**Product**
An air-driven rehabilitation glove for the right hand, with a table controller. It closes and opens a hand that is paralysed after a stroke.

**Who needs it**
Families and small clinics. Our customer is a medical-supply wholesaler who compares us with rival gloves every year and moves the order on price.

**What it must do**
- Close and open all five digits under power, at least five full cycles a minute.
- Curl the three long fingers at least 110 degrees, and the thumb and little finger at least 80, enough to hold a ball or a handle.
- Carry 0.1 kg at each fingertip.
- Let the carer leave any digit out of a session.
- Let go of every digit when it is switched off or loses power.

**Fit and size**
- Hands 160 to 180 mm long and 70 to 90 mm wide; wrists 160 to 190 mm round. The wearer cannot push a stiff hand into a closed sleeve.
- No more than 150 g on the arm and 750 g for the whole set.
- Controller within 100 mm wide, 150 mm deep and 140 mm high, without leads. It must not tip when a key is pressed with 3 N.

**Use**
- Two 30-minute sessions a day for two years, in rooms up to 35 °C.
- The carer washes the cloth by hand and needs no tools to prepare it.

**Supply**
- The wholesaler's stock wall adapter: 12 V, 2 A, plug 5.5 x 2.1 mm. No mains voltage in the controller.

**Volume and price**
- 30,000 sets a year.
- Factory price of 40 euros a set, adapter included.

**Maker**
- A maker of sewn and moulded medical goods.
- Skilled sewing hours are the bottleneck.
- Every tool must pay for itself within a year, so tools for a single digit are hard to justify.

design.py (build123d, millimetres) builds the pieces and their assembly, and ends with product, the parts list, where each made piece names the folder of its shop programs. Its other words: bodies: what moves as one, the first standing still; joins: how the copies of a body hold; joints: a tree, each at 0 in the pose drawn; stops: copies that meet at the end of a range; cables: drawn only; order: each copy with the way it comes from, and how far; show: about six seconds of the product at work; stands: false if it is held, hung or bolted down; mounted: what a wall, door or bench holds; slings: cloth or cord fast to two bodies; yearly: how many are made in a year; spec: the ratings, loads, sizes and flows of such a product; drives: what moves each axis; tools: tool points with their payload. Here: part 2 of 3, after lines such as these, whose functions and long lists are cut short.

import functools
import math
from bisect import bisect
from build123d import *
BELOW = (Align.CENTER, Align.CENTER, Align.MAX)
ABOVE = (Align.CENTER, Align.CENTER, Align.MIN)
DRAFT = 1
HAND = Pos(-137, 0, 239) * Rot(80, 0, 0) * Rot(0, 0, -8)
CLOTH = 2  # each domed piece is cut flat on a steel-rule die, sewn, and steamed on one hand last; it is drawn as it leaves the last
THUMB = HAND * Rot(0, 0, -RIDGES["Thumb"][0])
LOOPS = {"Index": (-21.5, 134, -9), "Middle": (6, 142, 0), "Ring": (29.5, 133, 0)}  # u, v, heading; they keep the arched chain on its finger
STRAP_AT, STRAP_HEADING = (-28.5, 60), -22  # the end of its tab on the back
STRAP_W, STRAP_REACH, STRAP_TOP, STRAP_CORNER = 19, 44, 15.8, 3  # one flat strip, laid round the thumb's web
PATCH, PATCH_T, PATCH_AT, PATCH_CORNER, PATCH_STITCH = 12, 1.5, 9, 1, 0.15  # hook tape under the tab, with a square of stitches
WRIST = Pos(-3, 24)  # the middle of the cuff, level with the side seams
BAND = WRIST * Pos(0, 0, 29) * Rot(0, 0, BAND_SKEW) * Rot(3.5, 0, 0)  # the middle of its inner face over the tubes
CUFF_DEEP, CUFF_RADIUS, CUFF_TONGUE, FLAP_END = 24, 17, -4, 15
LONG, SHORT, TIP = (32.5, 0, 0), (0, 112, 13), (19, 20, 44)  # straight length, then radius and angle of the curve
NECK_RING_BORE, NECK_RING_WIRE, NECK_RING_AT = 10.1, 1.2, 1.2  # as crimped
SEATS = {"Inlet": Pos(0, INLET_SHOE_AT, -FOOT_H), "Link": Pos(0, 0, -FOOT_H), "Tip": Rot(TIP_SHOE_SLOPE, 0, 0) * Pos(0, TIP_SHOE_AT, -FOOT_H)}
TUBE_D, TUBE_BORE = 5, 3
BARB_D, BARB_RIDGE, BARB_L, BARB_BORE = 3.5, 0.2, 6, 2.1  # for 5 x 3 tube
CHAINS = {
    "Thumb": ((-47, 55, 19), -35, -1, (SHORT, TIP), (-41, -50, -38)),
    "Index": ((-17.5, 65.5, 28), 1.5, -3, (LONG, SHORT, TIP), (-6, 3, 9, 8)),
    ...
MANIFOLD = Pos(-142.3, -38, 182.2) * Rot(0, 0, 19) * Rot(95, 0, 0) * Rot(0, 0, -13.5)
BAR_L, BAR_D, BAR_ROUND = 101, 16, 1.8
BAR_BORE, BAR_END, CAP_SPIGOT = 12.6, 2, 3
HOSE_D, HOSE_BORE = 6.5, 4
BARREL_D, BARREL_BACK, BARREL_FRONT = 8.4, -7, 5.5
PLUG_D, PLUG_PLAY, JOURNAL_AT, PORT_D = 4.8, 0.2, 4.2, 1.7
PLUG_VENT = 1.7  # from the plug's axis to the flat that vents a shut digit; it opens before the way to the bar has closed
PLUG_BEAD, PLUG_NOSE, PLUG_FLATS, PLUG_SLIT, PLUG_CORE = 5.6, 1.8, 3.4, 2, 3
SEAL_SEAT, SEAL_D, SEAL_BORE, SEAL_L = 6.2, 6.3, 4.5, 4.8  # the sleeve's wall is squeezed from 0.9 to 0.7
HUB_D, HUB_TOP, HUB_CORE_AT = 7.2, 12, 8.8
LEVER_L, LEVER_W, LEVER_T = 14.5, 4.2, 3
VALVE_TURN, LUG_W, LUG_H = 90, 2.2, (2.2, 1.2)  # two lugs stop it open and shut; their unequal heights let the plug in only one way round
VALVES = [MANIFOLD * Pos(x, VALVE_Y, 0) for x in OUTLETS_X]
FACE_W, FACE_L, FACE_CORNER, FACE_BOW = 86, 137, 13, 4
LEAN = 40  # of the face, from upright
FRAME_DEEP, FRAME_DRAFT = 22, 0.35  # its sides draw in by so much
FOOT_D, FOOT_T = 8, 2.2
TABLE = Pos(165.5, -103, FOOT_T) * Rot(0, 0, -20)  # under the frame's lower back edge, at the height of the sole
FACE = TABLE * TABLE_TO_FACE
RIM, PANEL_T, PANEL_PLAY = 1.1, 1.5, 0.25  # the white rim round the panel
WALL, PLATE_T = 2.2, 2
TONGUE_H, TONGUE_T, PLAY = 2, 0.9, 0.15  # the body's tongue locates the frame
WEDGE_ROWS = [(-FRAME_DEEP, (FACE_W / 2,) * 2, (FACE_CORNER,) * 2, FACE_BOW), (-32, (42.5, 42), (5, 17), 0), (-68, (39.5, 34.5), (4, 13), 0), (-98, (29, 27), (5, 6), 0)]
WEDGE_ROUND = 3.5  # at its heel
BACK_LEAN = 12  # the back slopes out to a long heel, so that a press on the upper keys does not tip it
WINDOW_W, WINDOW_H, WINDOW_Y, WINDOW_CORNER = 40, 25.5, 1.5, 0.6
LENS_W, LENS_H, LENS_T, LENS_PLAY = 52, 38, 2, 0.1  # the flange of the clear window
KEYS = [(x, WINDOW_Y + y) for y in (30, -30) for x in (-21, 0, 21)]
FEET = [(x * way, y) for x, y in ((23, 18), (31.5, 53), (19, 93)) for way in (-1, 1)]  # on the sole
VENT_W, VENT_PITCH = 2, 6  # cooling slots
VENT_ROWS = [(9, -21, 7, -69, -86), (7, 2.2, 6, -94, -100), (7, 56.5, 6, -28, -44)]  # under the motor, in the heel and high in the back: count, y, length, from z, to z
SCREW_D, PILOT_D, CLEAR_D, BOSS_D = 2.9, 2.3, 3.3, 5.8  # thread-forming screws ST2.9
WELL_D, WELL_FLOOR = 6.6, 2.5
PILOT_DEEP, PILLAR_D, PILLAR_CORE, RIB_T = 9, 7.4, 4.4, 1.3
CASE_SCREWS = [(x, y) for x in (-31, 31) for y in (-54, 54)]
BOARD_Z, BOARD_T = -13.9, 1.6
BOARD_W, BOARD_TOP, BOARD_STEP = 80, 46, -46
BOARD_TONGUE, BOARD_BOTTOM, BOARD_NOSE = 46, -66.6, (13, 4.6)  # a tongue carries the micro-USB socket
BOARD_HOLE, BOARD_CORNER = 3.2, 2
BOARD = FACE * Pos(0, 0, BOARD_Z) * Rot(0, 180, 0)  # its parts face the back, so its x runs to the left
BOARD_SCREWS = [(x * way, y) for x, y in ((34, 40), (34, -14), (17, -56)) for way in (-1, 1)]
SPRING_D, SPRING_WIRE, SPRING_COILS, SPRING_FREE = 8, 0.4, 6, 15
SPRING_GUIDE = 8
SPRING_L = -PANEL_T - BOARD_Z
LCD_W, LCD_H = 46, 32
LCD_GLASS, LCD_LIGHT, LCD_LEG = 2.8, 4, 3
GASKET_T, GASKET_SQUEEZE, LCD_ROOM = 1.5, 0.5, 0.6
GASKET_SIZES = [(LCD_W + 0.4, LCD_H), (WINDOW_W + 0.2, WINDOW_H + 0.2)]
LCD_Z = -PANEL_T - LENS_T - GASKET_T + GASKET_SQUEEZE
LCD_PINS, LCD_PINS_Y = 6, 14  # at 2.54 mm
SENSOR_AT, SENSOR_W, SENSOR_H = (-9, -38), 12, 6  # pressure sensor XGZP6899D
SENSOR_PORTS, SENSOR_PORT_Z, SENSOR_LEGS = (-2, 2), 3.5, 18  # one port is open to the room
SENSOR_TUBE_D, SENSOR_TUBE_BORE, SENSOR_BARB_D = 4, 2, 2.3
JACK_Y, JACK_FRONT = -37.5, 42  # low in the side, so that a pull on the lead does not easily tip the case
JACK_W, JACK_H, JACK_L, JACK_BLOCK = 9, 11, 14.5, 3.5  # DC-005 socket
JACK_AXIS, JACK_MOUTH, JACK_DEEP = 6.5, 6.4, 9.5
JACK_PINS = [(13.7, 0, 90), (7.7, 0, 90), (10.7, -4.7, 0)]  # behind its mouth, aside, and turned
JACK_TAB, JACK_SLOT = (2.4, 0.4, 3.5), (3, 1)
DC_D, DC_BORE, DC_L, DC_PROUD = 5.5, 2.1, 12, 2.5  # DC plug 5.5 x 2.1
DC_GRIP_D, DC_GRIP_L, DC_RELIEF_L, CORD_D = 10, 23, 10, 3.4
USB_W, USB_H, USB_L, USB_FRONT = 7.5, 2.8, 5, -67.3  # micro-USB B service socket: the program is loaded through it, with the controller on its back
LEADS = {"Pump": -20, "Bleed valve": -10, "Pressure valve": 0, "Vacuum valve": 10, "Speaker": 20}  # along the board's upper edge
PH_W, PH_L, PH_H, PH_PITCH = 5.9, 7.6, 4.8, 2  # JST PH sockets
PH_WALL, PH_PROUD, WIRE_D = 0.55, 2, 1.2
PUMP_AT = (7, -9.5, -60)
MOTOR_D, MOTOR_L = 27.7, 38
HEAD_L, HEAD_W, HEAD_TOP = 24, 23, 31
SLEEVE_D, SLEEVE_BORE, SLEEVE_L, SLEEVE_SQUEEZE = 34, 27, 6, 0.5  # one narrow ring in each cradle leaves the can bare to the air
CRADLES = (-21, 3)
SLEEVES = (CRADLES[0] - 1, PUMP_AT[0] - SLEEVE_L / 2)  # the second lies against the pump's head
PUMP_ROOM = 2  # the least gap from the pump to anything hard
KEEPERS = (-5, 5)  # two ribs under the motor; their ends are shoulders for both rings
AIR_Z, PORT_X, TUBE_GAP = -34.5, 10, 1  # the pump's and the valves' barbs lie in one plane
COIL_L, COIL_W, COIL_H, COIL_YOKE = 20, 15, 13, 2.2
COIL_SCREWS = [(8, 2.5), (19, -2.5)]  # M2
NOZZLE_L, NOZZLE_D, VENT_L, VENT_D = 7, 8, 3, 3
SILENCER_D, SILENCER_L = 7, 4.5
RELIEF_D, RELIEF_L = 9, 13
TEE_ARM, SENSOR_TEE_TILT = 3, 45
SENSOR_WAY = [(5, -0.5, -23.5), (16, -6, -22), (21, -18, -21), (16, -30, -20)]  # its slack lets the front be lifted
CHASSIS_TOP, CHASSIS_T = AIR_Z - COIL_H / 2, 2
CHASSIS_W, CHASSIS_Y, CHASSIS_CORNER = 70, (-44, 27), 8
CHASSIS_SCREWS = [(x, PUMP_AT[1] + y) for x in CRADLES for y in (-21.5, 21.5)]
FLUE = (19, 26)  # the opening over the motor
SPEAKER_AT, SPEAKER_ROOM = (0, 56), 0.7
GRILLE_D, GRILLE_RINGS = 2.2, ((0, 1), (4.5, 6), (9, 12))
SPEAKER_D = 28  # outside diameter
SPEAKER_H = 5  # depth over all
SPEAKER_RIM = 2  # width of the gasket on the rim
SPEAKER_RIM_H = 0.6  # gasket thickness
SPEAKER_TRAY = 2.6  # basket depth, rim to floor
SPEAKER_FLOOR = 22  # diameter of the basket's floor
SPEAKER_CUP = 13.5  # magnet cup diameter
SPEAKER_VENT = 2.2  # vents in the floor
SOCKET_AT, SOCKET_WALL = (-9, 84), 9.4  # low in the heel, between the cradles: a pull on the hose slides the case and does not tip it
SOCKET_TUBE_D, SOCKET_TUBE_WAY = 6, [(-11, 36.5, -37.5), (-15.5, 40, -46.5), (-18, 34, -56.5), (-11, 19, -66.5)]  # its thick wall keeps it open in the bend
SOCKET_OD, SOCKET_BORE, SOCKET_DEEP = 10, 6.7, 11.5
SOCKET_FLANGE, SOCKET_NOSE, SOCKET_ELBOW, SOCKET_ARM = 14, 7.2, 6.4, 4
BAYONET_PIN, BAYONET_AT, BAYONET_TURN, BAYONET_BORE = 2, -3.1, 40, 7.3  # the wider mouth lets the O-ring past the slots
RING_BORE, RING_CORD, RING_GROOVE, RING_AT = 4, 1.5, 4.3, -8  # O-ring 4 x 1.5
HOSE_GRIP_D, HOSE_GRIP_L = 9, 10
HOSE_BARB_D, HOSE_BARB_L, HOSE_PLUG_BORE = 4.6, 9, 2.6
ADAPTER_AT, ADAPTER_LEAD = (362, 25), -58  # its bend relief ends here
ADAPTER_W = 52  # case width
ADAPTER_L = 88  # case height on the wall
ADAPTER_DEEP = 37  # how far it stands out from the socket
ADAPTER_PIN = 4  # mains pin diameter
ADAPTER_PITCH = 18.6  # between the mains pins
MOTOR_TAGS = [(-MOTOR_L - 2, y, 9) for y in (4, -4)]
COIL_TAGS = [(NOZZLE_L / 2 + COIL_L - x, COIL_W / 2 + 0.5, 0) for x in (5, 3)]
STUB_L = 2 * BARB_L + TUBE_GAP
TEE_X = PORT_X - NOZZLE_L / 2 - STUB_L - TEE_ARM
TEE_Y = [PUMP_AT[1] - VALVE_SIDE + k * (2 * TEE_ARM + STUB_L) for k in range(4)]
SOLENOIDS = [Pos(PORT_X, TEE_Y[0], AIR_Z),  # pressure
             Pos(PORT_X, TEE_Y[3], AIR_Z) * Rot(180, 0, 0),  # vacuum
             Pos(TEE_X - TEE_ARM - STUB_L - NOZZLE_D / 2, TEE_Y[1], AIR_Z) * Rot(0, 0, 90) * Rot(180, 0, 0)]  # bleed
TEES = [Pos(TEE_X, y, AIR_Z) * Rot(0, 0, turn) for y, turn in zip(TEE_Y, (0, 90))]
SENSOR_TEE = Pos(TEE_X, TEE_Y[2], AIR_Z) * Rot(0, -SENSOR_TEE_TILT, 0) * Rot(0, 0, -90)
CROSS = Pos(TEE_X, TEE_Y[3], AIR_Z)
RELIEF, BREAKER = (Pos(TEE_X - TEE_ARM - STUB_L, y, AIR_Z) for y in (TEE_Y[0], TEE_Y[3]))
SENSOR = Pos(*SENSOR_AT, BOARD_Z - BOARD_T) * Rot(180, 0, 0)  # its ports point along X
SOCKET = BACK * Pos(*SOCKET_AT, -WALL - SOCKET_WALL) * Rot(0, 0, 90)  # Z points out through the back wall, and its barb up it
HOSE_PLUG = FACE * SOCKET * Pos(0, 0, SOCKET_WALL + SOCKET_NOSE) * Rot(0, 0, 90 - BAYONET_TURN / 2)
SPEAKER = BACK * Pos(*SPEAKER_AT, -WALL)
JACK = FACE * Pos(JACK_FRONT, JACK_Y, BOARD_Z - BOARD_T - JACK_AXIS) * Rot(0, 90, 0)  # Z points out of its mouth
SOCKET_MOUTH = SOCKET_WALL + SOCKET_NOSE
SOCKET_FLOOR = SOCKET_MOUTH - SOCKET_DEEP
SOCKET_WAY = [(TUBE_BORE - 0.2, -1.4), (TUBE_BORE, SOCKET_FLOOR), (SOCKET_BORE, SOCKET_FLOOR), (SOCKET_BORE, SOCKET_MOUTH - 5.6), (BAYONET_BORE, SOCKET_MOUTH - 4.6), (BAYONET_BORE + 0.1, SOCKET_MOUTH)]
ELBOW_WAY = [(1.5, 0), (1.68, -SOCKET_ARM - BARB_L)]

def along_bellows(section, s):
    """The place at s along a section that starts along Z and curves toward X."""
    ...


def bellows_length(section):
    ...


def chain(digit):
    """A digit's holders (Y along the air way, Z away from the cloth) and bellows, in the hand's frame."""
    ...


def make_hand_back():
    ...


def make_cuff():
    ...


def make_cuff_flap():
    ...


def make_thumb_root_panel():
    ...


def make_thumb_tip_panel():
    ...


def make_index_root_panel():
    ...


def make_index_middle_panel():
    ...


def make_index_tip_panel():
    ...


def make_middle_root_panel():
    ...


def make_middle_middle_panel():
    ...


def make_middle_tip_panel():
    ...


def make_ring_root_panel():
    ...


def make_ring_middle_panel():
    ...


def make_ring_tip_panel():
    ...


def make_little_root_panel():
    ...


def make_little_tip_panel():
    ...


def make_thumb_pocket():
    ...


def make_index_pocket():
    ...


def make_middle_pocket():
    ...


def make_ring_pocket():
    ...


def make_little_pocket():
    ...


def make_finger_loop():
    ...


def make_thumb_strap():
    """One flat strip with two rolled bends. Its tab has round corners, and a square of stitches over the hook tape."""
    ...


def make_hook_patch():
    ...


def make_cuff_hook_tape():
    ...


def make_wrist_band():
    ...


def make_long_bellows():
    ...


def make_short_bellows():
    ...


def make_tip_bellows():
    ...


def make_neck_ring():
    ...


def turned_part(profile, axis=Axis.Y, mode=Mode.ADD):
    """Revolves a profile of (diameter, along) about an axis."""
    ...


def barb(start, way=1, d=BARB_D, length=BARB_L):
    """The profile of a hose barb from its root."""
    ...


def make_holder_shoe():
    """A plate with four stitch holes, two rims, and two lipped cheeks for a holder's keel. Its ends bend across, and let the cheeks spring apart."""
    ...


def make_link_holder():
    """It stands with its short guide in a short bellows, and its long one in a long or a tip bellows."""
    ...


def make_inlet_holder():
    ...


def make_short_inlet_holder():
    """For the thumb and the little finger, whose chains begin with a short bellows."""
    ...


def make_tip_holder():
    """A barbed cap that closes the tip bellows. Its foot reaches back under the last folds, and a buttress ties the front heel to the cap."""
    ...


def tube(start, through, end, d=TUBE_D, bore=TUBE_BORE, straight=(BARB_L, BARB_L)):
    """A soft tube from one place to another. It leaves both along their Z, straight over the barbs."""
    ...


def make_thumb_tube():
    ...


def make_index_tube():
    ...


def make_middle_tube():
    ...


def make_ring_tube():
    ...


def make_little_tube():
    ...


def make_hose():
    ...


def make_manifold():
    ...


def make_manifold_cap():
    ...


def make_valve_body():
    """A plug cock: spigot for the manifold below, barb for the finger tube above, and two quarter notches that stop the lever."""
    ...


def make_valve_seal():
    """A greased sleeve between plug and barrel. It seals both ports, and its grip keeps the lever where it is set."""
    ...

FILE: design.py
def make_valve_plug():
    """Its slit nose snaps out behind the barrel; pinched together, it lets the plug out for a new seal."""
    d, behind, hub, journal = PLUG_D, BARREL_BACK - 0.2, BARREL_FRONT + 0.1, SEAL_SEAT - PLUG_PLAY
    tip = behind - PLUG_NOSE
    with BuildPart() as plug:
        turned_part([(d - 0.6, tip), (PLUG_BEAD, behind - 0.4), (PLUG_BEAD, behind - 0.05), (d, behind), (d, JOURNAL_AT), (journal, JOURNAL_AT + 0.1), (journal, hub), (HUB_D, hub), (HUB_D, HUB_TOP - 0.5), (HUB_D - 1, HUB_TOP)], Axis.Z)
        with Locations((0, 0, tip)):
            Box(PLUG_SLIT, PLUG_BEAD, -SEAL_L / 2 - 0.7 - tip, align=ABOVE, mode=Mode.SUBTRACT)
            with GridLocations(0, PLUG_FLATS + 2, 1, 2):
                Box(PLUG_BEAD, 2, PLUG_NOSE, align=ABOVE, mode=Mode.SUBTRACT)
        with BuildSketch(Plane.XZ):
            with Locations((0, HUB_TOP - 0.2 - LEVER_T / 2)):
                RectangleRounded(LEVER_W + 0.4, LEVER_T, 0.9)
        extrude(amount=-LEVER_L, taper=DRAFT)
        fillet(plug.edges().group_by(Axis.Y)[-1], 0.5)
        for high, side in zip(LUG_H, (Align.MIN, Align.MAX)):
            with Locations((0, 0, BARREL_FRONT - high + 0.2)):
                Box(LUG_W, BARREL_D / 2 - 0.1, high + 1, align=(Align.CENTER, side, Align.MIN))  # the lugs run in the body's notches
        with Locations((-PLUG_VENT, 0, -PORT_D / 2)):  # the flat: a shut digit's air passes the seal's front end and leaves through the deeper notch
            Box(PLUG_D, PLUG_D, JOURNAL_AT - 0.2 + PORT_D / 2, align=(Align.MAX, Align.CENTER, Align.MIN), mode=Mode.SUBTRACT)
        Cylinder(PORT_D / 2, d + 1, rotation=(90, 0, 0), mode=Mode.SUBTRACT)
        turned_part([(PLUG_CORE + 0.2, -HUB_D / 2), (PLUG_CORE, 1.8)], Axis((0, 0, HUB_CORE_AT), (0, 1, 0)), Mode.SUBTRACT)  # cores the hub from below
    return plug.part


# ================================================================ the controller's mouldings
def outline(z, inset=0.0, halves=(FACE_W / 2,) * 2, corners=(FACE_CORNER,) * 2, bow=FACE_BOW, ends=(-FACE_L / 2, FACE_L / 2), slope=(1, 1)):
    """The face's shape at z: straight sides, bowed ends and round corners. Sizes in pairs are for the lower and the upper end."""
    (x0, x1), y0, y1 = (half - inset for half in halves), ends[0] + inset * slope[0], ends[1] - inset * slope[1]
    a, b, c, d = (-x0, y0 + bow, z), (x0, y0 + bow, z), (x1, y1 - bow, z), (-x1, y1 - bow, z)
    end = lambda p, y, q: Edge.make_three_point_arc(p, (0, y, z), q) if bow else Edge.make_line(p, q)
    shape = Face(Wire([end(a, y0, b), Edge.make_line(b, c), end(c, y1, d), Edge.make_line(d, a)]))
    for corner, points in zip(corners, ((a, b), (c, d))):
        shape = shape.fillet_2d(corner - inset, [shape.vertices().sort_by_distance(point)[0] for point in points])
    return shape


def slab(z0, inset0, z1, inset1):
    return Solid.make_loft([outline(z0, inset0).outer_wire(), outline(z1, inset1).outer_wire()], ruled=True)


@functools.cache
def wedge(inset=0.0):
    """The body behind the frame, between a level sole and a sloping back; with an inset, the room inside it."""
    lean, rear = math.radians(LEAN), math.radians(LEAN + BACK_LEAN)
    wires = []
    for z, halves, corners, bow in WEDGE_ROWS:
        z += inset * (z == WEDGE_ROWS[-1][0])
        deep = -FRAME_DEEP - z
        ends = (deep * math.tan(lean) - FACE_L / 2, FACE_L / 2 - deep / math.tan(rear))
        wires.append(outline(z, inset, halves, corners, bow, ends, (1 / math.cos(lean), 1 / math.sin(rear))).outer_wire())
    solid = Solid.make_loft(wires, ruled=True)
    return solid.fillet(WEDGE_ROUND - inset, solid.faces().sort_by(Axis.Z)[0].edges())


def post(at, z0, z1, d, taper=DRAFT):
    """A drafted round from z0, where it has the diameter d, to z1; it widens toward z1 with a positive taper."""
    grown = d / 2 + abs(z1 - z0) * math.tan(math.radians(taper))
    return Solid.make_cone(d / 2, grown, abs(z1 - z0), Plane((*at, z0), z_dir=(0, 0, z1 - z0)))


def block(x, y, z0, z1, w, l, taper=0.75 * DRAFT):
    """A drafted block from z0, where it measures w x l, to z1."""
    more = 2 * abs(z1 - z0) * math.tan(math.radians(taper))
    return Solid.make_loft([Pos(x, y, z) * Wire.make_rect(w + g, l + g) for z, g in ((z0, 0), (z1, more))], ruled=True)


def pilot(at, floor, mouth):
    """The cored hole for a thread-forming screw."""
    return post(at, mouth, floor, PILOT_D, -DRAFT / 2)


def frame_notches():
    """For the power socket and the micro-USB socket."""
    behind = BOARD_Z - BOARD_T
    return [block(FACE_W / 2, JACK_Y, behind + 0.2, -FRAME_DEEP - 1, 8, JACK_W + 0.6), block(0, -FACE_L / 2, behind + 0.3, -FRAME_DEEP - 1, USB_W + 0.6, 8)]


def window_seat():
    return block(0, WINDOW_Y, -PANEL_T - LENS_T, 0, LENS_W + 2 * PANEL_PLAY, LENS_H + 2 * PANEL_PLAY)


def make_front_frame():
    """A shallow tray: the panel lies in its recess, and the board is screwed to it from behind."""
    seam, plate = -FRAME_DEEP, -PANEL_T - PLATE_T
    with BuildPart() as frame:
        add(slab(seam, 0, 0, FRAME_DRAFT))
        fillet(frame.faces().sort_by(Axis.Z)[-1].edges(), 0.4)
        add(slab(-PANEL_T, FRAME_DRAFT + RIM, 1, FRAME_DRAFT + RIM - 0.05), mode=Mode.SUBTRACT)  # recess for the panel
        add(slab(seam - 1, WALL - 0.1, plate, WALL + 0.3), mode=Mode.SUBTRACT)
        add(slab(seam - 1, WALL - TONGUE_T - PLAY - 0.05, seam + TONGUE_H + PLAY, WALL - TONGUE_T - PLAY), mode=Mode.SUBTRACT)  # rebate for the body's tongue
        add([post(at, seam, plate, BOSS_D) for at in CASE_SCREWS] + [post(at, BOARD_Z, plate, BOSS_D) for at in BOARD_SCREWS])
        add([pilot(at, plate - 0.2, seam) for at in CASE_SCREWS] + [pilot(at, plate - 0.2, BOARD_Z) for at in BOARD_SCREWS], mode=Mode.SUBTRACT)
        add([post(at, plate - SPRING_GUIDE, plate, SPRING_D + 3.2) for at in KEYS])  # guides for the keys' springs
        add([post(at, -PANEL_T, BOARD_Z, SPRING_D + 0.4) for at in KEYS], mode=Mode.SUBTRACT)
        add(block(0, WINDOW_Y, plate - LENS_T, plate, LENS_W + 2 * WALL, LENS_H + 2 * WALL))  # ledge for the window
        add([window_seat(), block(0, WINDOW_Y, -PANEL_T, plate - LENS_T, LCD_W + 2 * LCD_ROOM, LCD_H + 2 * LCD_ROOM)], mode=Mode.SUBTRACT)
        add(block(0, BOARD_BOTTOM + 1.8, BOARD_Z + 0.3, seam - 1, BOARD_NOSE[0] + 8, 4), mode=Mode.SUBTRACT)  # room for the board's tongue
        add(frame_notches(), mode=Mode.SUBTRACT)
    return frame.part


def jack_notch():
    return block(FACE_W / 2, JACK_Y, BOARD_Z - BOARD_T - JACK_H - 0.2, 3 - FRAME_DEEP, 8, JACK_W + 0.6)


def grille():
    """Holes for the speaker. They run the way the mould opens."""
    spots = [(SPEAKER * Rot(0, 0, 360 * k / count) * Pos(radius, 0, WALL / 2)).position for radius, count in GRILLE_RINGS for k in range(count)]
    return [post((p.X, p.Y), p.Z + 3, p.Z - 3, GRILLE_D) for p in spots]


def vents():
    """The pump breathes and is cooled through these: air comes in under the motor and at the heel, and leaves high in the back."""
    return [block((k - (count - 1) / 2) * VENT_PITCH, y, z0, z1, VENT_W, length) for count, y, length, z0, z1 in VENT_ROWS for k in range(count)]


def pillar_cores(more=0.0):
    """The chassis stands on four pillars, which are hollow from below."""
    return [post(at, CHASSIS_TOP - CHASSIS_T - PILOT_DEEP - PLATE_T + more / 2, WEDGE_ROWS[-1][0], PILLAR_CORE + more, 1.5 * DRAFT) for at in CHASSIS_SCREWS]


def socket_hole(past=0.5):
    return Solid.make_cylinder(SOCKET_OD / 2 + 0.1, WALL + 2 * past, Plane(SOCKET).offset(SOCKET_WALL - past))


def make_wedge_body():
    """The pump lies low in its heel, in two cradles. Four screws in wells draw the frame onto its tongue."""
    seam, under = -FRAME_DEEP, CHASSIS_TOP - CHASSIS_T
    floor = WEDGE_ROWS[-1][0]
    with BuildPart() as inner:  # what stands inside the wall
        add([post(at, seam, floor, WELL_D + 3.2) for at in CASE_SCREWS])
        add([post(at, under, floor, PILLAR_D, 1.5 * DRAFT) for at in CHASSIS_SCREWS])
        add([block(x, PUMP_AT[1], PUMP_AT[2], floor, RIB_T, 60) for x in CRADLES])
        add([block(sum(CRADLES) / 2, PUMP_AT[1] + y, PUMP_AT[2] - MOTOR_D / 2, floor, CRADLES[1] - CRADLES[0], RIB_T) for y in KEEPERS])
        with Locations(PUMP_AT):
            Cylinder(MOTOR_D / 2 + PUMP_ROOM, 80, rotation=(0, 90, 0), mode=Mode.SUBTRACT)
        with Locations(*[(x, *PUMP_AT[1:]) for x in SLEEVES]):
            Cylinder(SLEEVE_D / 2 - SLEEVE_SQUEEZE, SLEEVE_L, rotation=(0, 90, 0), mode=Mode.SUBTRACT)
        add(wedge(WALL / 2), mode=Mode.INTERSECT)
    with BuildPart() as body:
        add(wedge())
        add(wedge(WALL), mode=Mode.SUBTRACT)
        add(inner.part)
        add(slab(seam, WALL - TONGUE_T, seam + TONGUE_H, WALL - TONGUE_T + 0.04) - slab(seam - 1, WALL - 0.02, seam + 3, WALL - 0.08))
        add(block(0, WALL / 2 + 0.25 - FACE_L / 2, BOARD_Z - BOARD_T - USB_H - 0.3, seam, USB_W + 0.3, WALL - 0.4))  # closes the notch behind the micro-USB socket
        add([post(at, seam - WELL_FLOOR, floor, WELL_D) for at in CASE_SCREWS] + [post(at, seam, seam - WELL_FLOOR, CLEAR_D) for at in CASE_SCREWS], mode=Mode.SUBTRACT)
        add([pilot(at, under - PILOT_DEEP, under) for at in CHASSIS_SCREWS] + pillar_cores(), mode=Mode.SUBTRACT)
        add([jack_notch(), socket_hole(), *grille(), *vents()], mode=Mode.SUBTRACT)
        with Locations(SPEAKER):  # room for the cone's stroke
            Cone(SPEAKER_D / 2 - SPEAKER_RIM + 0.4, SPEAKER_D / 2 - SPEAKER_RIM - 0.9, SPEAKER_ROOM, align=ABOVE, mode=Mode.SUBTRACT)
    return body.part


def make_face_panel():
    with BuildPart() as panel_:
        extrude(outline(0, FRAME_DRAFT + RIM + PANEL_PLAY), amount=PANEL_T, dir=(0, 0, -1))
        with BuildSketch():
            with Locations((0, WINDOW_Y)):
                RectangleRounded(WINDOW_W, WINDOW_H, WINDOW_CORNER)
        extrude(amount=-PANEL_T, mode=Mode.SUBTRACT)
    return panel_.part


def make_display_window():
    """It lies flush in the panel. Its flange rests on the frame's ledge, and the panel's adhesive seals it all round."""
    with BuildPart() as window:
        Box(LENS_W, LENS_H, LENS_T, align=BELOW)
        fillet(window.edges().filter_by(Axis.Z), 2 * WINDOW_CORNER)
        with BuildSketch():
            RectangleRounded(WINDOW_W - 2 * LENS_PLAY, WINDOW_H - 2 * LENS_PLAY, WINDOW_CORNER)
        extrude(amount=PANEL_T, taper=DRAFT)
    return window.part


def make_display_gasket():
    """Foam, stuck behind the window. It takes up the height of the display over the board, and keeps dust out."""
    with BuildPart() as gasket:
        with BuildSketch():
            RectangleRounded(*GASKET_SIZES[0], WINDOW_CORNER)
            RectangleRounded(*GASKET_SIZES[1], WINDOW_CORNER, mode=Mode.SUBTRACT)
        extrude(amount=-GASKET_T)
    return gasket.part


def coil_screws():
    return [(valve * Pos(x, y)).position for valve in SOLENOIDS for x, y in COIL_SCREWS]


def make_chassis():
    """Carries the valves, and clamps the pump's sleeves into the body's cradles. It is glass-filled nylon, since the valves' hot yokes are screwed to it."""
    under = CHASSIS_TOP - CHASSIS_T
    with BuildPart() as chassis:
        add([block(x, PUMP_AT[1], PUMP_AT[2] + 6, under, RIB_T, 33) for x in CRADLES])
        with Locations(PUMP_AT):
            Cylinder(SLEEVE_D / 2 - SLEEVE_SQUEEZE, 80, rotation=(0, 90, 0), mode=Mode.SUBTRACT)
        with BuildSketch(Plane.XY.offset(under)):
            with Locations((0, sum(CHASSIS_Y) / 2)):
                RectangleRounded(CHASSIS_W, CHASSIS_Y[1] - CHASSIS_Y[0], CHASSIS_CORNER)
            with Locations((PUMP_AT[0] + HEAD_L, PUMP_AT[1])):
                RectangleRounded(2 * (HEAD_L + PUMP_ROOM), HEAD_W + 2 * PUMP_ROOM, 1.5, mode=Mode.SUBTRACT)  # the pump's head slides in from the side
            with Locations((sum(CRADLES) / 2, PUMP_AT[1])):
                RectangleRounded(*FLUE, 3, mode=Mode.SUBTRACT)
            with Locations(*CHASSIS_SCREWS):
                Circle(CLEAR_D / 2, mode=Mode.SUBTRACT)
            with Locations(*[(p.X, p.Y) for p in coil_screws()]):
                Circle(1.2, mode=Mode.SUBTRACT)
        extrude(amount=CHASSIS_T)
        for valve in (RELIEF, BREAKER):  # a saddle for each
            add(block(valve.position.X - RELIEF_L / 3, valve.position.Y, AIR_Z - 1.5, CHASSIS_TOP, RIB_T, RELIEF_D + 1.4))
            with Locations(valve):
                Cylinder(RELIEF_D / 2, 2 * RELIEF_L, rotation=(0, 90, 0), mode=Mode.SUBTRACT)
    return chassis.part


def make_pump_sleeve():
    """A ring of silicone tube, stretched onto the motor."""
    with BuildPart() as sleeve:
        Cylinder(SLEEVE_D / 2, SLEEVE_L)
        Cylinder(SLEEVE_BORE / 2, SLEEVE_L, mode=Mode.SUBTRACT)
    return sleeve.part


def make_air_socket():
    """An elbow: the hose plug's seat stands out through the back wall, and its flange is bonded to the wall's inside."""
    elbow = [(SOCKET_ELBOW - 2, -3.2), (SOCKET_ELBOW, -2.4), (SOCKET_ELBOW, SOCKET_FLOOR - 2.5), (SOCKET_OD, SOCKET_FLOOR - 0.8)]
    flange = [(SOCKET_OD, SOCKET_WALL - 1.9), (SOCKET_FLANGE, SOCKET_WALL - 1.5), (SOCKET_FLANGE, SOCKET_WALL), (SOCKET_OD, SOCKET_WALL + 0.04)]
    with BuildPart() as socket_:
        turned_part([*elbow, *flange, (SOCKET_OD, SOCKET_MOUTH - 0.4), (SOCKET_OD - 0.8, SOCKET_MOUTH)], Axis.Z)
        turned_part([(TUBE_D - 0.6, 0), (TUBE_D - 0.6, -SOCKET_ARM), *barb(-SOCKET_ARM, -1, BARB_D + 0.08)], Axis.X)
        turned_part(SOCKET_WAY, Axis.Z, Mode.SUBTRACT)
        turned_part(ELBOW_WAY, Axis.X, Mode.SUBTRACT)
        reach = SOCKET_OD / 2 * math.sin(math.radians(BAYONET_TURN / 2)) + BAYONET_PIN / 2 + 0.1
        low, high = (SOCKET_MOUTH + BAYONET_AT + side * (BAYONET_PIN / 2 + PLAY) for side in (-1, 1))
        for side in (1, -1):
            with BuildSketch(Plane((0, 0, 0), x_dir=(side, 0, 0), z_dir=(0, -side, 0))):  # a bayonet slot
                Polygon((-reach, SOCKET_MOUTH), (-reach, low), (reach, low), (reach, high), (0.4, high), (0, high + 0.4), (0, SOCKET_MOUTH), align=None)
            extrude(amount=-SOCKET_OD, mode=Mode.SUBTRACT)
    return socket_.part


def make_hose_plug():
    """Pushed in and turned: two pins hook it into the socket, and the O-ring seals it and keeps it from turning back."""
    d, tip, side = SOCKET_BORE - 0.2, 0.3 - SOCKET_DEEP, 0.65 * RING_CORD
    groove = [(d, RING_AT - side - 0.05), (RING_GROOVE, RING_AT - side), (RING_GROOVE, RING_AT + side), (d, RING_AT + side + 0.05)]
    grip = [(HOSE_GRIP_D, 0), (HOSE_GRIP_D, 2), (HOSE_GRIP_D - 1.4, HOSE_GRIP_L / 2), (HOSE_GRIP_D - 0.6, HOSE_GRIP_L - 1), (HOSE_D, HOSE_GRIP_L - 0.1)]
    with BuildPart() as plug:
        turned_part([(d - 1, tip), (d, tip + 0.8), *groove, (d, -0.05), *grip, *barb(HOSE_GRIP_L, 1, HOSE_BARB_D, HOSE_BARB_L)], Axis.Z)
        with Locations((0, 0, BAYONET_AT)):
            Cylinder(BAYONET_PIN / 2, SOCKET_OD - 0.6, rotation=(0, 90, 0))
        turned_part([(HOSE_PLUG_BORE, tip), (HOSE_PLUG_BORE - 0.25, HOSE_GRIP_L / 2), (HOSE_PLUG_BORE, HOSE_GRIP_L + HOSE_BARB_L)], Axis.Z, Mode.SUBTRACT)
    return plug.part


def make_touch_spring():
    with BuildPart() as spring:
        Cylinder(SPRING_D / 2, SPRING_L, align=ABOVE)
        Cylinder(SPRING_D / 2 - SPRING_WIRE, SPRING_L, align=ABOVE, mode=Mode.SUBTRACT)
    return spring.part


BOARD_OUTLINE = [(x * way, y) for way in (1, -1) for x, y in [(BOARD_NOSE[0] / 2, BOARD_BOTTOM), (BOARD_TONGUE / 2, BOARD_BOTTOM + BOARD_NOSE[1]), (BOARD_TONGUE / 2, BOARD_STEP), (BOARD_W / 2, BOARD_STEP), (BOARD_W / 2, BOARD_TOP)][::way]]


def make_control_board():
    with BuildPart() as board:
        with BuildSketch():
            Polygon(*BOARD_OUTLINE, align=None)
            fillet(vertices(), BOARD_CORNER)
            with Locations(*BOARD_SCREWS):
                Circle(BOARD_HOLE / 2, mode=Mode.SUBTRACT)
            with Locations(*[Location((behind - JACK_FRONT, JACK_Y + aside), turn) for behind, aside, turn in JACK_PINS]):
                SlotOverall(*JACK_SLOT, mode=Mode.SUBTRACT)
        extrude(amount=BOARD_T)
    return board.part


# ================================================================ bought units
def make_pump_motor():
    with BuildPart() as motor:
        turned_part([(8, -MOTOR_L - 2), (8, -MOTOR_L), (MOTOR_D - 2, -MOTOR_L), (MOTOR_D, 1 - MOTOR_L), (MOTOR_D, 0)], Axis.X)
        with Locations(*[(x + 1, y, z) for x, y, z in MOTOR_TAGS]):
            Box(2, 2.4, 0.5)  # terminals
    return motor.part


def make_pump_head():
    """Eccentric housing, diaphragm chamber and valve plate, with the inlet on one side and the outlet on the other."""
    port = Axis((PORT_X - PUMP_AT[0], 0, AIR_Z - PUMP_AT[2]), (0, 1, 0))
    with BuildPart() as head:
        with BuildSketch(Plane.YZ):
            Circle(MOTOR_D / 2 - 1)
            Rectangle(HEAD_W, HEAD_TOP, align=(Align.CENTER, Align.MIN))
        extrude(amount=HEAD_L)
        for z in (14, 21):
            with BuildSketch(Plane.XY.offset(z)):
                with Locations((HEAD_L / 2, 0)):
                    Rectangle(HEAD_L + 1, HEAD_W + 1)
                    Rectangle(HEAD_L - 0.8, HEAD_W - 0.8, mode=Mode.SUBTRACT)
            extrude(amount=0.6, mode=Mode.SUBTRACT)
        with Locations((HEAD_L / 2, 0, HEAD_TOP)):
            with GridLocations(HEAD_L - 6, HEAD_W - 6, 2, 2):
                Cylinder(1.8, 1, align=BELOW, mode=Mode.SUBTRACT)
        for way in (-1, 1):
            turned_part(barb(way * HEAD_W / 2, way), port)
            turned_part([(BARB_BORE, way * 4), (BARB_BORE, way * (HEAD_W / 2 + BARB_L))], port, Mode.SUBTRACT)
    return head.part

def solenoid(three_way):
    front, rear = NOZZLE_L / 2, NOZZLE_L / 2 + COIL_L
    with BuildPart() as valve:
        with Locations((front + COIL_L / 2, 0, 0)):
            Box(COIL_L, COIL_W, COIL_H)
            Box(COIL_L - 3, COIL_W, COIL_H - 2 * COIL_YOKE, mode=Mode.SUBTRACT)
            Cylinder(COIL_H / 2 - COIL_YOKE - 0.2, COIL_L - 3, rotation=(0, 90, 0))
        with Locations(*[(x, y - 2.5, z) for x, y, z in COIL_TAGS]):
            Box(0.5, 5, 1.5)  # terminals
        turned_part([*(barb(-front, -1)[::-1] if three_way else []), (NOZZLE_D, -front), (NOZZLE_D, front)], Axis.X)
        turned_part([(VENT_D, rear), (VENT_D, rear + VENT_L)], Axis.X)
        turned_part([(BARB_D, 0), *barb(NOZZLE_D / 2)])
        turned_part([(BARB_BORE, 2), (BARB_BORE, NOZZLE_D / 2 + BARB_L)], mode=Mode.SUBTRACT)
        turned_part([(BARB_BORE, rear - 1), (BARB_BORE, rear + VENT_L)], Axis.X, Mode.SUBTRACT)
        if three_way:
            turned_part([(BARB_BORE, -front - BARB_L), (BARB_BORE, -2)], Axis.X, Mode.SUBTRACT)
        with Locations(*[(x, y, side * COIL_H / 2) for x, y in COIL_SCREWS for side in (-1, 1)]):
            Cylinder(1, 2 * COIL_YOKE + 0.2, mode=Mode.SUBTRACT)
    return valve.part


def make_solenoid_valve():
    return solenoid(True)


def make_bleed_valve():
    return solenoid(False)


def make_silencer():
    with BuildPart() as cap:
        turned_part([(SILENCER_D, 0), (SILENCER_D, SILENCER_L - 0.6), (SILENCER_D - 1.2, SILENCER_L)], Axis.X)
        turned_part([(VENT_D - 0.2, 0), (VENT_D - 0.2, VENT_L)], Axis.X, Mode.SUBTRACT)
    return cap.part


def make_relief_valve():
    with BuildPart() as valve:
        turned_part([(RELIEF_D - 3, -RELIEF_L), (RELIEF_D - 3, 2 - RELIEF_L), (RELIEF_D, 2 - RELIEF_L), (RELIEF_D, 0), *barb(0)], Axis.X)
        turned_part([(BARB_BORE, -3), (BARB_BORE, BARB_L)], Axis.X, Mode.SUBTRACT)
    return valve.part


def make_vacuum_breaker():
    """The relief valve's body, with its poppet the other way round."""
    return make_relief_valve()


def fitting(branches, d=BARB_D, bore=BARB_BORE):
    with BuildPart() as tee:
        turned_part([*barb(-TEE_ARM, -1)[::-1], (TUBE_D, -TEE_ARM), (TUBE_D, TEE_ARM), *barb(TEE_ARM)], Axis.X)
        for side in branches:
            turned_part([(TUBE_D - 0.4, 0), (TUBE_D - 0.4, side * TEE_ARM), *barb(side * TEE_ARM, side, d)])
        Cylinder(BARB_BORE / 2 + 0.1, 2 * (TEE_ARM + BARB_L), rotation=(0, 90, 0), mode=Mode.SUBTRACT)
        for side in branches:
            turned_part([(bore, 0), (bore, side * (TEE_ARM + BARB_L))], mode=Mode.SUBTRACT)
    return tee.part


def make_tee():
    return fitting((1,))


def make_sensor_tee():
    return fitting((1,), SENSOR_BARB_D, SENSOR_BARB_D / 2)


def make_cross():
    return fitting((1, -1))


def make_stub_tube():
    with BuildPart() as hose:
        Cylinder(TUBE_D / 2, STUB_L, align=ABOVE)
        Cylinder(TUBE_BORE / 2, STUB_L, align=ABOVE, mode=Mode.SUBTRACT)
    return hose.part


def make_socket_tube():
    return tube(CROSS * Pos(0, TEE_ARM, 0) * Rot(-90, 0, 0), SOCKET_TUBE_WAY, SOCKET * Pos(-SOCKET_ARM, 0, 0) * Rot(0, -90, 0), SOCKET_TUBE_D)


def make_sensor_tube():
    port = SENSOR * Pos(SENSOR_W / 2, SENSOR_PORTS[0], SENSOR_PORT_Z) * Rot(0, 90, 0)
    return tube(SENSOR_TEE * Pos(0, TEE_ARM, 0) * Rot(-90, 0, 0), SENSOR_WAY, port, SENSOR_TUBE_D, SENSOR_TUBE_BORE)


def make_pressure_sensor():
    with BuildPart() as sensor:
        Box(SENSOR_W, SENSOR_W, SENSOR_H, align=ABOVE)
        with GridLocations(2.54, 0, 4, 1):
            Box(1, SENSOR_LEGS, 0.3, align=ABOVE)
        for y in SENSOR_PORTS:
            port = Axis((0, y, SENSOR_PORT_Z), (1, 0, 0))
            turned_part(barb(SENSOR_W / 2, 1, SENSOR_BARB_D), port)
            turned_part([(1, 2), (1, SENSOR_W / 2 + BARB_L)], port, Mode.SUBTRACT)
    return sensor.part


def make_speaker_basket():
    a, b, g = SPEAKER_D / 2 - SPEAKER_RIM - 0.8, SPEAKER_FLOOR / 2, -SPEAKER_RIM_H
    with BuildPart() as basket:
        with BuildSketch(Plane.XZ):  # 0.5 mm sheet, pressed to a tray with a flat rim
            with BuildLine():
                Polyline((0, -SPEAKER_TRAY), (b, -SPEAKER_TRAY), (a, g), (SPEAKER_D / 2, g), (SPEAKER_D / 2, g - 0.5), (a + 0.5, g - 0.5), (b + 0.4, -SPEAKER_TRAY - 0.5), (0, -SPEAKER_TRAY - 0.5), close=True)
            make_face()
        revolve(axis=Axis.Z)
        with PolarLocations((SPEAKER_CUP + SPEAKER_FLOOR) / 4, 6):
            Cylinder(SPEAKER_VENT / 2, 100, mode=Mode.SUBTRACT)
        with Locations((0, 0, -SPEAKER_H)):
            Cylinder(SPEAKER_CUP / 2, SPEAKER_H - SPEAKER_TRAY, align=(Align.CENTER, Align.CENTER, Align.MIN))  # the magnet in its cup
        fillet(basket.edges().group_by(Axis.Z)[0], 0.5)
    return basket.part


def make_speaker_cone():
    a, g, c = SPEAKER_D / 2 - SPEAKER_RIM, -SPEAKER_RIM_H, SPEAKER_CUP * 0.36
    roll, low = 0.07 * SPEAKER_D, -SPEAKER_TRAY + 0.6
    with BuildPart() as cone:
        with BuildSketch(Plane.XZ):  # rim, roll, cone and dome: one curve drawn twice, 0.25 mm apart
            with BuildLine():
                for up in (0, 0.25):
                    Line((a - 0.02, g + up), (a - 0.8, g + up))
                    ThreePointArc((a - 0.8, g + up), (a - 0.8 - roll / 2, g + up + 0.1 * roll), (a - 0.8 - roll, g + up))
                    Line((a - 0.8 - roll, g + up), (c, low + up))
                    ThreePointArc((c, low + up), (c / 2, low + up + 0.19 * c), (0, low + up + 0.25 * c))
                Line((a - 0.02, g), (a - 0.02, g + 0.25))
                Line((0, low + 0.25 * c), (0, low + 0.25 * c + 0.25))
            make_face()
        revolve(axis=Axis.Z)
    return cone.part


def make_speaker_gasket():
    with BuildPart() as gasket:
        Cylinder(SPEAKER_D / 2, SPEAKER_RIM_H, align=(Align.CENTER, Align.CENTER, Align.MAX))
        Cylinder(SPEAKER_D / 2 - SPEAKER_RIM, SPEAKER_RIM_H, align=(Align.CENTER, Align.CENTER, Align.MAX), mode=Mode.SUBTRACT)
    return gasket.part


def make_speaker_terminals():
    wide = (SPEAKER_FLOOR - SPEAKER_CUP) / 2 - 0.6
    with BuildPart() as terminals:
        with Locations((0, -(SPEAKER_FLOOR + SPEAKER_CUP) / 4, -SPEAKER_TRAY - 0.5)):
            Box(SPEAKER_CUP * 0.38, wide, 0.6, align=(Align.CENTER, Align.CENTER, Align.MAX))
        with Locations((-SPEAKER_CUP * 0.1, -(SPEAKER_FLOOR + SPEAKER_CUP) / 4, -SPEAKER_TRAY - 1.1), (SPEAKER_CUP * 0.1, -(SPEAKER_FLOOR + SPEAKER_CUP) / 4, -SPEAKER_TRAY - 1.1)):
            Cylinder(min(wide, SPEAKER_CUP * 0.2) * 0.4, 0.2, align=(Align.CENTER, Align.CENTER, Align.MAX))  # solder
    return terminals.part


def make_display_glass():
    with BuildPart() as glass:
        Box(LCD_W, LCD_H, LCD_GLASS, align=BELOW)
    return glass.part


def make_display_backlight():
    """Light guide and driver on four legs, with the pin row that is soldered to the board."""
    with BuildPart() as light:
        with Locations((0, 0, -LCD_GLASS)):
            Box(LCD_W, LCD_H, LCD_LIGHT, align=BELOW)
        with Locations((0, 0, -LCD_GLASS - LCD_LIGHT)):
            with GridLocations(LCD_W - LCD_LEG, LCD_H - LCD_LEG, 2, 2):
                Box(LCD_LEG, LCD_LEG, LCD_Z - BOARD_Z - LCD_GLASS - LCD_LIGHT, align=BELOW)
            with Locations((0, LCD_PINS_Y)):
                Box(LCD_PINS * 2.54, 2.5, LCD_Z - BOARD_Z - LCD_GLASS - LCD_LIGHT, align=BELOW)
    return light.part


def make_power_socket():
    with BuildPart() as jack:
        with Locations((-JACK_AXIS, 0, 0)):
            Box(JACK_H, JACK_W, JACK_BLOCK, align=(Align.MIN, Align.CENTER, Align.MAX))
            Box(JACK_AXIS, JACK_W, JACK_L, align=(Align.MIN, Align.CENTER, Align.MAX))
        Cylinder(JACK_W / 2 - 0.4, JACK_L, align=BELOW)
        for behind, aside, turn in JACK_PINS:
            with Locations(Pos(1 - JACK_AXIS, aside * 0.98, -behind) * Rot(0, -90, 0) * Rot(0, 0, turn)):
                Box(JACK_TAB[0], JACK_TAB[1], JACK_TAB[2] + 1, align=ABOVE)
        turned_part([(DC_D - 0.06, -JACK_DEEP), (DC_D - 0.06, 3 - JACK_DEEP), (JACK_MOUTH, 4 - JACK_DEEP), (JACK_MOUTH, 0)], Axis.Z, Mode.SUBTRACT)  # its contact grips the barrel
        turned_part([(DC_BORE - 0.1, -JACK_DEEP), (DC_BORE - 0.1, -1.5), (1, -1)], Axis.Z)
    return jack.part


def make_power_barrel():
    with BuildPart() as barrel:
        turned_part([(DC_D - 0.6, DC_PROUD - DC_L), (DC_D, DC_PROUD - DC_L + 0.4), (DC_D, DC_PROUD - 1.2), (DC_D + 2, DC_PROUD - 1.2), (DC_D + 2, DC_PROUD)], Axis.Z)
        turned_part([(DC_BORE, DC_PROUD - DC_L), (DC_BORE, 0)], Axis.Z, Mode.SUBTRACT)
    return barrel.part


def make_power_plug():
    ribs = [row for k in range(3) for z in [DC_GRIP_L + (k + 0.35) * DC_RELIEF_L / 3] for row in ((5, z - 1), (5, z), (7 - 0.3 * k, z), (7 - 0.3 * k, z + 2))]
    with BuildPart() as plug:
        turned_part([(DC_GRIP_D - 1, 0), (DC_GRIP_D, 0.6), (DC_GRIP_D, 0.65 * DC_GRIP_L), (7.4, DC_GRIP_L), *ribs], Axis.Z)
    return plug.part


def make_adapter_case():
    with BuildPart() as case:
        with Locations((0, -4, ADAPTER_DEEP / 2)):
            Box(ADAPTER_W, ADAPTER_L, ADAPTER_DEEP)
        fillet(case.edges().filter_by(Axis.Z), 6)
        fillet(case.faces().sort_by(Axis.Z)[-1].edges(), 3)
        with BuildSketch(Plane.XY.offset(-17)):  # the nose fills the socket's well
            Polygon((17.6, 0), (12.6, 6.8), (-12.6, 6.8), (-17.6, 0), (-12.6, -6.8), (12.6, -6.8), align=None)
            fillet(vertices(), 2)
        extrude(amount=17)
        with Locations((-ADAPTER_PITCH / 2, 0, -22), (ADAPTER_PITCH / 2, 0, -22)):
            Cylinder(ADAPTER_PIN / 2 - 0.1, 10)  # the pins' sleeves
        with Locations(Location((0, -4 - ADAPTER_L / 2 - 5, ADAPTER_DEEP / 2), (90, 0, 0))):
            Cone(3.8, 2.8, 10)  # the lead's bend relief
    return case.part


def make_adapter_pins():
    with BuildPart() as pins:
        with Locations((-ADAPTER_PITCH / 2, 0, -31.5), (ADAPTER_PITCH / 2, 0, -31.5)):
            Cylinder(ADAPTER_PIN / 2, 9)
        fillet(pins.edges().filter_by(GeomType.CIRCLE).group_by(Axis.Z)[0], 0.35 * ADAPTER_PIN)
    return pins.part


def make_usb_socket():
    with BuildPart() as usb:
        with BuildSketch(Plane.XZ) as mouth:
            Polygon((-USB_W / 2 + 1, 0), (USB_W / 2 - 1, 0), (USB_W / 2, 1), (USB_W / 2, USB_H), (-USB_W / 2, USB_H), (-USB_W / 2, 1), align=None)
        extrude(amount=-USB_L)
        extrude(Face(mouth.sketch.face().outer_wire().offset_2d(-0.3)), amount=USB_L - 1.5, dir=(0, 1, 0), mode=Mode.SUBTRACT)
        with Locations((0, 1, USB_H - 1.1)):
            Box(USB_W - 2.5, USB_L - 2, 0.6, align=(Align.CENTER, Align.MIN, Align.CENTER))
    return usb.part


def ph_key(play):
    """The keyed section of a JST PH plug."""
    with Locations((0, 0, PH_H / 2)):
        Box(PH_W - 2 * PH_WALL + play, 2 * (PH_L - 2.5), PH_H - 2 * PH_WALL + play, mode=Mode.SUBTRACT if play < 0 else Mode.ADD)
    with Locations((0, 0, PH_H - PH_WALL)):
        Box(2 - 4 * play, 2 * (PH_L - 2.5), 2 * PH_WALL, mode=Mode.SUBTRACT if play < 0 else Mode.ADD)


def make_lead_socket():
    with BuildPart() as header:
        Box(PH_W, PH_L, PH_H, align=(Align.CENTER, Align.MAX, Align.MIN))
        ph_key(-0.04)
    return header.part


def make_lead_plug():
    with BuildPart() as plug:
        ph_key(0)
        split(bisect_by=Plane.XZ.offset(-PH_PROUD))
    return plug.part


def pan_screw(d, length, head, high, point):
    with BuildPart() as screw:
        turned_part([(0.2 * d if point > 1 else 0.75 * d, -length), (d, point - length), (d, 0), (head, 0), (head, 0.55 * high), (0.65 * head, high)], Axis.Z)
        for turn in (0, 90):
            with Locations((0, 0, high)):
                Box(0.5 * head, 0.2 * d, high, rotation=(0, 0, turn), mode=Mode.SUBTRACT)
    return screw.part


def make_case_screw():
    return pan_screw(SCREW_D, 13, 5.5, 2.4, 2.3)


def make_board_screw():
    return pan_screw(SCREW_D, 9.5, 5.5, 2.4, 2.3)


def make_valve_screw():
    return pan_screw(2, 4, 4, 1.6, 0.25)


def make_o_ring():
    with BuildPart() as ring:
        Torus((RING_BORE + RING_CORD) / 2, RING_CORD / 2)
    return ring.part


def make_foot():
    with BuildPart() as foot:
        turned_part([(FOOT_D - 1.3, -FOOT_T), (FOOT_D, 0)], Axis.Z)
    return foot.part


# ================================================================ where the copies stand
STRAP = HAND * Pos(STRAP_AT) * Rot(0, 0, -STRAP_HEADING)
HOLDERS = {digit: [HAND * at for at in chain(digit)[0]] for digit in CHAINS}
LINKS = [at * Rot(0, 0, 180 * (before == LONG)) for digit, row in HOLDERS.items() for at, before in zip(row[1:-1], CHAINS[digit][3])]
SHOES = {digit: [at * SEATS[kind] for at, kind in zip(row, ("Inlet", *["Link"] * (len(row) - 2), "Tip"))] for digit, row in HOLDERS.items()}
SECTIONS = {digit: [HAND * at for at in chain(digit)[1]] for digit in CHAINS}
NECKS = [at * along_bellows(section, s) for digit in CHAINS for at, section in zip(SECTIONS[digit], CHAINS[digit][3]) for s in (-NECK_RING_AT, bellows_length(section) + NECK_RING_AT)]
ALONG_X, ALONG_Y = Rot(0, 90, 0), Rot(-90, 0, 0)
STUBS = [
    SOLENOIDS[0] * Pos(0, NOZZLE_D / 2, 0) * ALONG_Y,  # pump outlet to the pressure valve
    SOLENOIDS[1] * Pos(0, NOZZLE_D / 2, 0) * ALONG_Y,  # vacuum valve to the pump inlet
    SOLENOIDS[2] * Pos(0, NOZZLE_D / 2, 0) * ALONG_Y,  # bleed valve
    TEES[0] * Pos(TEE_ARM, 0, 0) * ALONG_X,  # pressure valve to the glove's line
    CROSS * Pos(TEE_ARM, 0, 0) * ALONG_X,  # the glove's line to the vacuum valve
    *[Pos(TEE_X, y + TEE_ARM, AIR_Z) * ALONG_Y for y in TEE_Y[:3]],  # from tee to tee
    RELIEF * ALONG_X,
    BREAKER * ALONG_X,
]
LEAD_SOCKETS = [BOARD * Pos(-x, BOARD_TOP, BOARD_T) for x in LEADS.values()]
ADAPTER = Pos(*ADAPTER_AT, ADAPTER_DEEP) * Rot(0, 180, 0)


def sections_of(kind):
    return [at for digit in CHAINS for at, section in zip(SECTIONS[digit], CHAINS[digit][3]) if section == kind]


def inlets_of(kind):
    return [row[0] for digit, row in HOLDERS.items() if CHAINS[digit][3][0] == kind]


def copies(make, places):
    piece = make()
    return [at * piece for at in places]


if __name__ == "__main__":
    assembly = Compound(children=[
        HAND * make_hand_back(),  # Hand back-1
        HAND * WRIST * make_cuff(),  # Cuff-1
        HAND * WRIST * make_cuff_flap(),  # Cuff flap-1
        HAND * WRIST * Pos(0, 0, -CUFF_DEEP - CLOTH - PATCH_T) * make_cuff_hook_tape(),  # Cuff hook tape-1
        HAND * make_thumb_root_panel(),  # Thumb root panel-1
        HAND * make_thumb_tip_panel(),  # Thumb tip panel-1
        HAND * make_index_root_panel(),  # Index root panel-1
        HAND * make_index_middle_panel(),  # Index middle panel-1
        HAND * make_index_tip_panel(),  # Index tip panel-1
        HAND * make_middle_root_panel(),  # Middle root panel-1
        HAND * make_middle_middle_panel(),  # Middle middle panel-1
        HAND * make_middle_tip_panel(),  # Middle tip panel-1
        HAND * make_ring_root_panel(),  # Ring root panel-1
        HAND * make_ring_middle_panel(),  # Ring middle panel-1
        HAND * make_ring_tip_panel(),  # Ring tip panel-1
        HAND * make_little_root_panel(),  # Little root panel-1
        HAND * make_little_tip_panel(),  # Little tip panel-1
        THUMB * make_thumb_pocket(),  # Thumb pocket-1
        HAND * make_index_pocket(),  # Index pocket-1
        HAND * make_middle_pocket(),  # Middle pocket-1
        HAND * make_ring_pocket(),  # Ring pocket-1
        HAND * make_little_pocket(),  # Little pocket-1
        *copies(make_finger_loop, [HAND * Pos(u, v) * Rot(0, 0, -heading) for u, v, heading in LOOPS.values()]),  # Finger loop
        STRAP * make_thumb_strap(),  # Thumb strap-1
        STRAP * Pos(0, PATCH_AT, STRAP_TOP - PATCH_T) * make_hook_patch(),  # Hook patch-1
        HAND * BAND * make_wrist_band(),  # Wrist band-1
        *copies(make_holder_shoe, [at for row in SHOES.values() for at in row]),  # Holder shoe
        *copies(make_inlet_holder, inlets_of(LONG)),  # Inlet holder
        *copies(make_short_inlet_holder, inlets_of(SHORT)),  # Short inlet holder
        *copies(make_link_holder, LINKS),  # Link holder
        *copies(make_tip_holder, [row[-1] for row in HOLDERS.values()]),  # Tip holder
        *copies(make_long_bellows, sections_of(LONG)),  # Long bellows
        *copies(make_short_bellows, sections_of(SHORT)),  # Short bellows
        *copies(make_tip_bellows, sections_of(TIP)),  # Tip bellows
        *copies(make_neck_ring, NECKS),  # Neck ring
        HAND * make_thumb_tube(),  # Thumb tube-1
        HAND * make_index_tube(),  # Index tube-1
        HAND * make_middle_tube(),  # Middle tube-1
        HAND * make_ring_tube(),  # Ring tube-1
        HAND * make_little_tube(),  # Little tube-1
        *copies(make_valve_body, VALVES),  # Valve body
        *copies(make_valve_seal, VALVES),  # Valve seal
        *copies(make_valve_plug, VALVES),  # Valve plug
        MANIFOLD * make_manifold(),  # Manifold-1
        MANIFOLD * Pos(BAR_END - BAR_L / 2, 0, 0) * ALONG_X * make_manifold_cap(),  # Manifold cap-1
        Location() * make_hose(),  # Hose-1
        HOSE_PLUG * make_hose_plug(),  # Hose plug-1
        HOSE_PLUG * Pos(0, 0, RING_AT) * make_o_ring(),  # O-ring-1
        FACE * make_wedge_body(),  # Wedge body-1
        FACE * make_front_frame(),  # Front frame-1
        FACE * make_face_panel(),  # Face panel-1
        *copies(make_case_screw, [FACE * Pos(*at, -FRAME_DEEP - WELL_FLOOR) * Rot(180, 0, 0) for at in CASE_SCREWS]),  # Case screw
        *copies(make_foot, [TABLE * Pos(at) for at in FEET]),  # Foot
        BOARD * make_control_board(),  # Control board-1
        *copies(make_board_screw, [BOARD * Pos(*at, BOARD_T) for at in BOARD_SCREWS] + [FACE * Pos(*at, CHASSIS_TOP) for at in CHASSIS_SCREWS]),  # Inner screw
        *copies(make_touch_spring, [FACE * Pos(*at, BOARD_Z) for at in KEYS]),  # Touch spring
        FACE * Pos(0, WINDOW_Y, -PANEL_T) * make_display_window(),  # Display window-1
        FACE * Pos(0, WINDOW_Y, -PANEL_T - LENS_T) * make_display_gasket(),  # Display gasket-1
        FACE * Pos(0, WINDOW_Y, LCD_Z) * make_display_glass(),  # Display glass-1
        FACE * Pos(0, WINDOW_Y, LCD_Z) * make_display_backlight(),  # Display backlight-1
        JACK * make_power_socket(),  # Power socket-1
        JACK * make_power_barrel(),  # Power barrel-1
        JACK * Pos(0, 0, DC_PROUD) * make_power_plug(),  # Power plug-1
        ADAPTER * make_adapter_case(),  # Plug-in power supply case-1
        ADAPTER * make_adapter_pins(),  # Plug-in power supply pins-1
        BOARD * Pos(0, USB_FRONT, BOARD_T) * make_usb_socket(),  # USB socket-1
        FACE * SENSOR * make_pressure_sensor(),  # Pressure sensor-1
        *copies(make_lead_socket, LEAD_SOCKETS),  # Lead socket
        *copies(make_lead_plug, LEAD_SOCKETS),  # Lead plug
        FACE * make_chassis(),  # Chassis-1
        FACE * Pos(PUMP_AT) * make_pump_motor(),  # Pump motor-1
        FACE * Pos(PUMP_AT) * make_pump_head(),  # Pump head-1
        *copies(make_pump_sleeve, [FACE * Pos(x, *PUMP_AT[1:]) * ALONG_X for x in SLEEVES]),  # Pump sleeve
        *copies(make_solenoid_valve, [FACE * at for at in SOLENOIDS[:2]]),  # Solenoid valve
        FACE * SOLENOIDS[2] * make_bleed_valve(),  # Bleed valve-1
        *copies(make_valve_screw, [FACE * Pos(p.X, p.Y, CHASSIS_TOP - CHASSIS_T) * Rot(180, 0, 0) for p in coil_screws()]),  # Valve screw
        *copies(make_silencer, [FACE * at * Pos(NOZZLE_L / 2 + COIL_L, 0, 0) for at in SOLENOIDS[:2]]),  # Silencer
        FACE * RELIEF * make_relief_valve(),  # Relief valve-1
        FACE * BREAKER * make_vacuum_breaker(),  # Vacuum breaker-1
        *copies(make_tee, [FACE * at for at in TEES]),  # Tee
        FACE * SENSOR_TEE * make_sensor_tee(),  # Sensor tee-1
        FACE * CROSS * make_cross(),  # Cross-1
        *copies(make_stub_tube, [FACE * at for at in STUBS]),  # Stub tube
        FACE * make_sensor_tube(),  # Sensor tube-1
        FACE * make_socket_tube(),  # Socket tube-1
        FACE * SOCKET * make_air_socket(),  # Air socket-1
        FACE * SPEAKER * make_speaker_basket(),  # Speaker basket-1
        FACE * SPEAKER * make_speaker_cone(),  # Speaker cone-1
        FACE * SPEAKER * make_speaker_gasket(),  # Speaker gasket-1
        FACE * SPEAKER * make_speaker_terminals(),  # Speaker terminals-1
    ])


# ================================================================ the product
def xyz(vector):
    return [round(c, 4) for c in vector]


def way(frame, direction):
    return xyz((frame * Pos(direction)).position - frame.position)


def spot(frame, point):
    return xyz((frame * Pos(point)).position)


def many(name, first, last_=None):
    return [f"{name}-{k}" for k in (range(first, last_ + 1) if last_ else range(1, first + 1))]


def put(names, frame=None, direction=(0, 0, 1), travel=30):
    step = {"put": names if isinstance(names, list) else [names]}
    return step | ({"from": way(frame, direction), "travel": travel} if frame else {})


def made(name, material, finish, **more):
    return {name: {"folder": name.lower().replace(" ", "_"), "material": material, "finish": finish, **more}}


def bought(name, what, material, finish, grams=None, **more):
    return {name: {"bought": what, "material": material, "finish": finish, **({"grams": grams} if grams else {}), **more}}


BLUE, BLACK_CLOTH, BLACK, WHITE, CREAM = "#173a9a fabric", "#141414 fabric", "#161616 plastic", "#f6f3f0 plastic", "#f7f0dc plastic"
COIL_THREADS = [{"male": False, "d": 2, "pitch": 0.4, "from": [x, y, z * COIL_H / 2], "to": [x, y, z * (COIL_H / 2 - COIL_YOKE)]} for x, y in COIL_SCREWS for z in (-1, 1)]
PUMP = "diaphragm air pump 12 V 1.1 A, 5 l/min, +150 / -80 kPa, with an 85 C thermal cut-out in its motor"
DISPLAY = "segment LCD module 46 x 32 with backlight and serial driver, 5 V"
VOICE = "small loudspeaker 28 x 5, 32 ohm, 0.25 W"
SUPPLY = "plug-in power supply 230 V to 12 V, 2 A, 24 W, DC plug 5.5 x 2.1"
pieces = {}
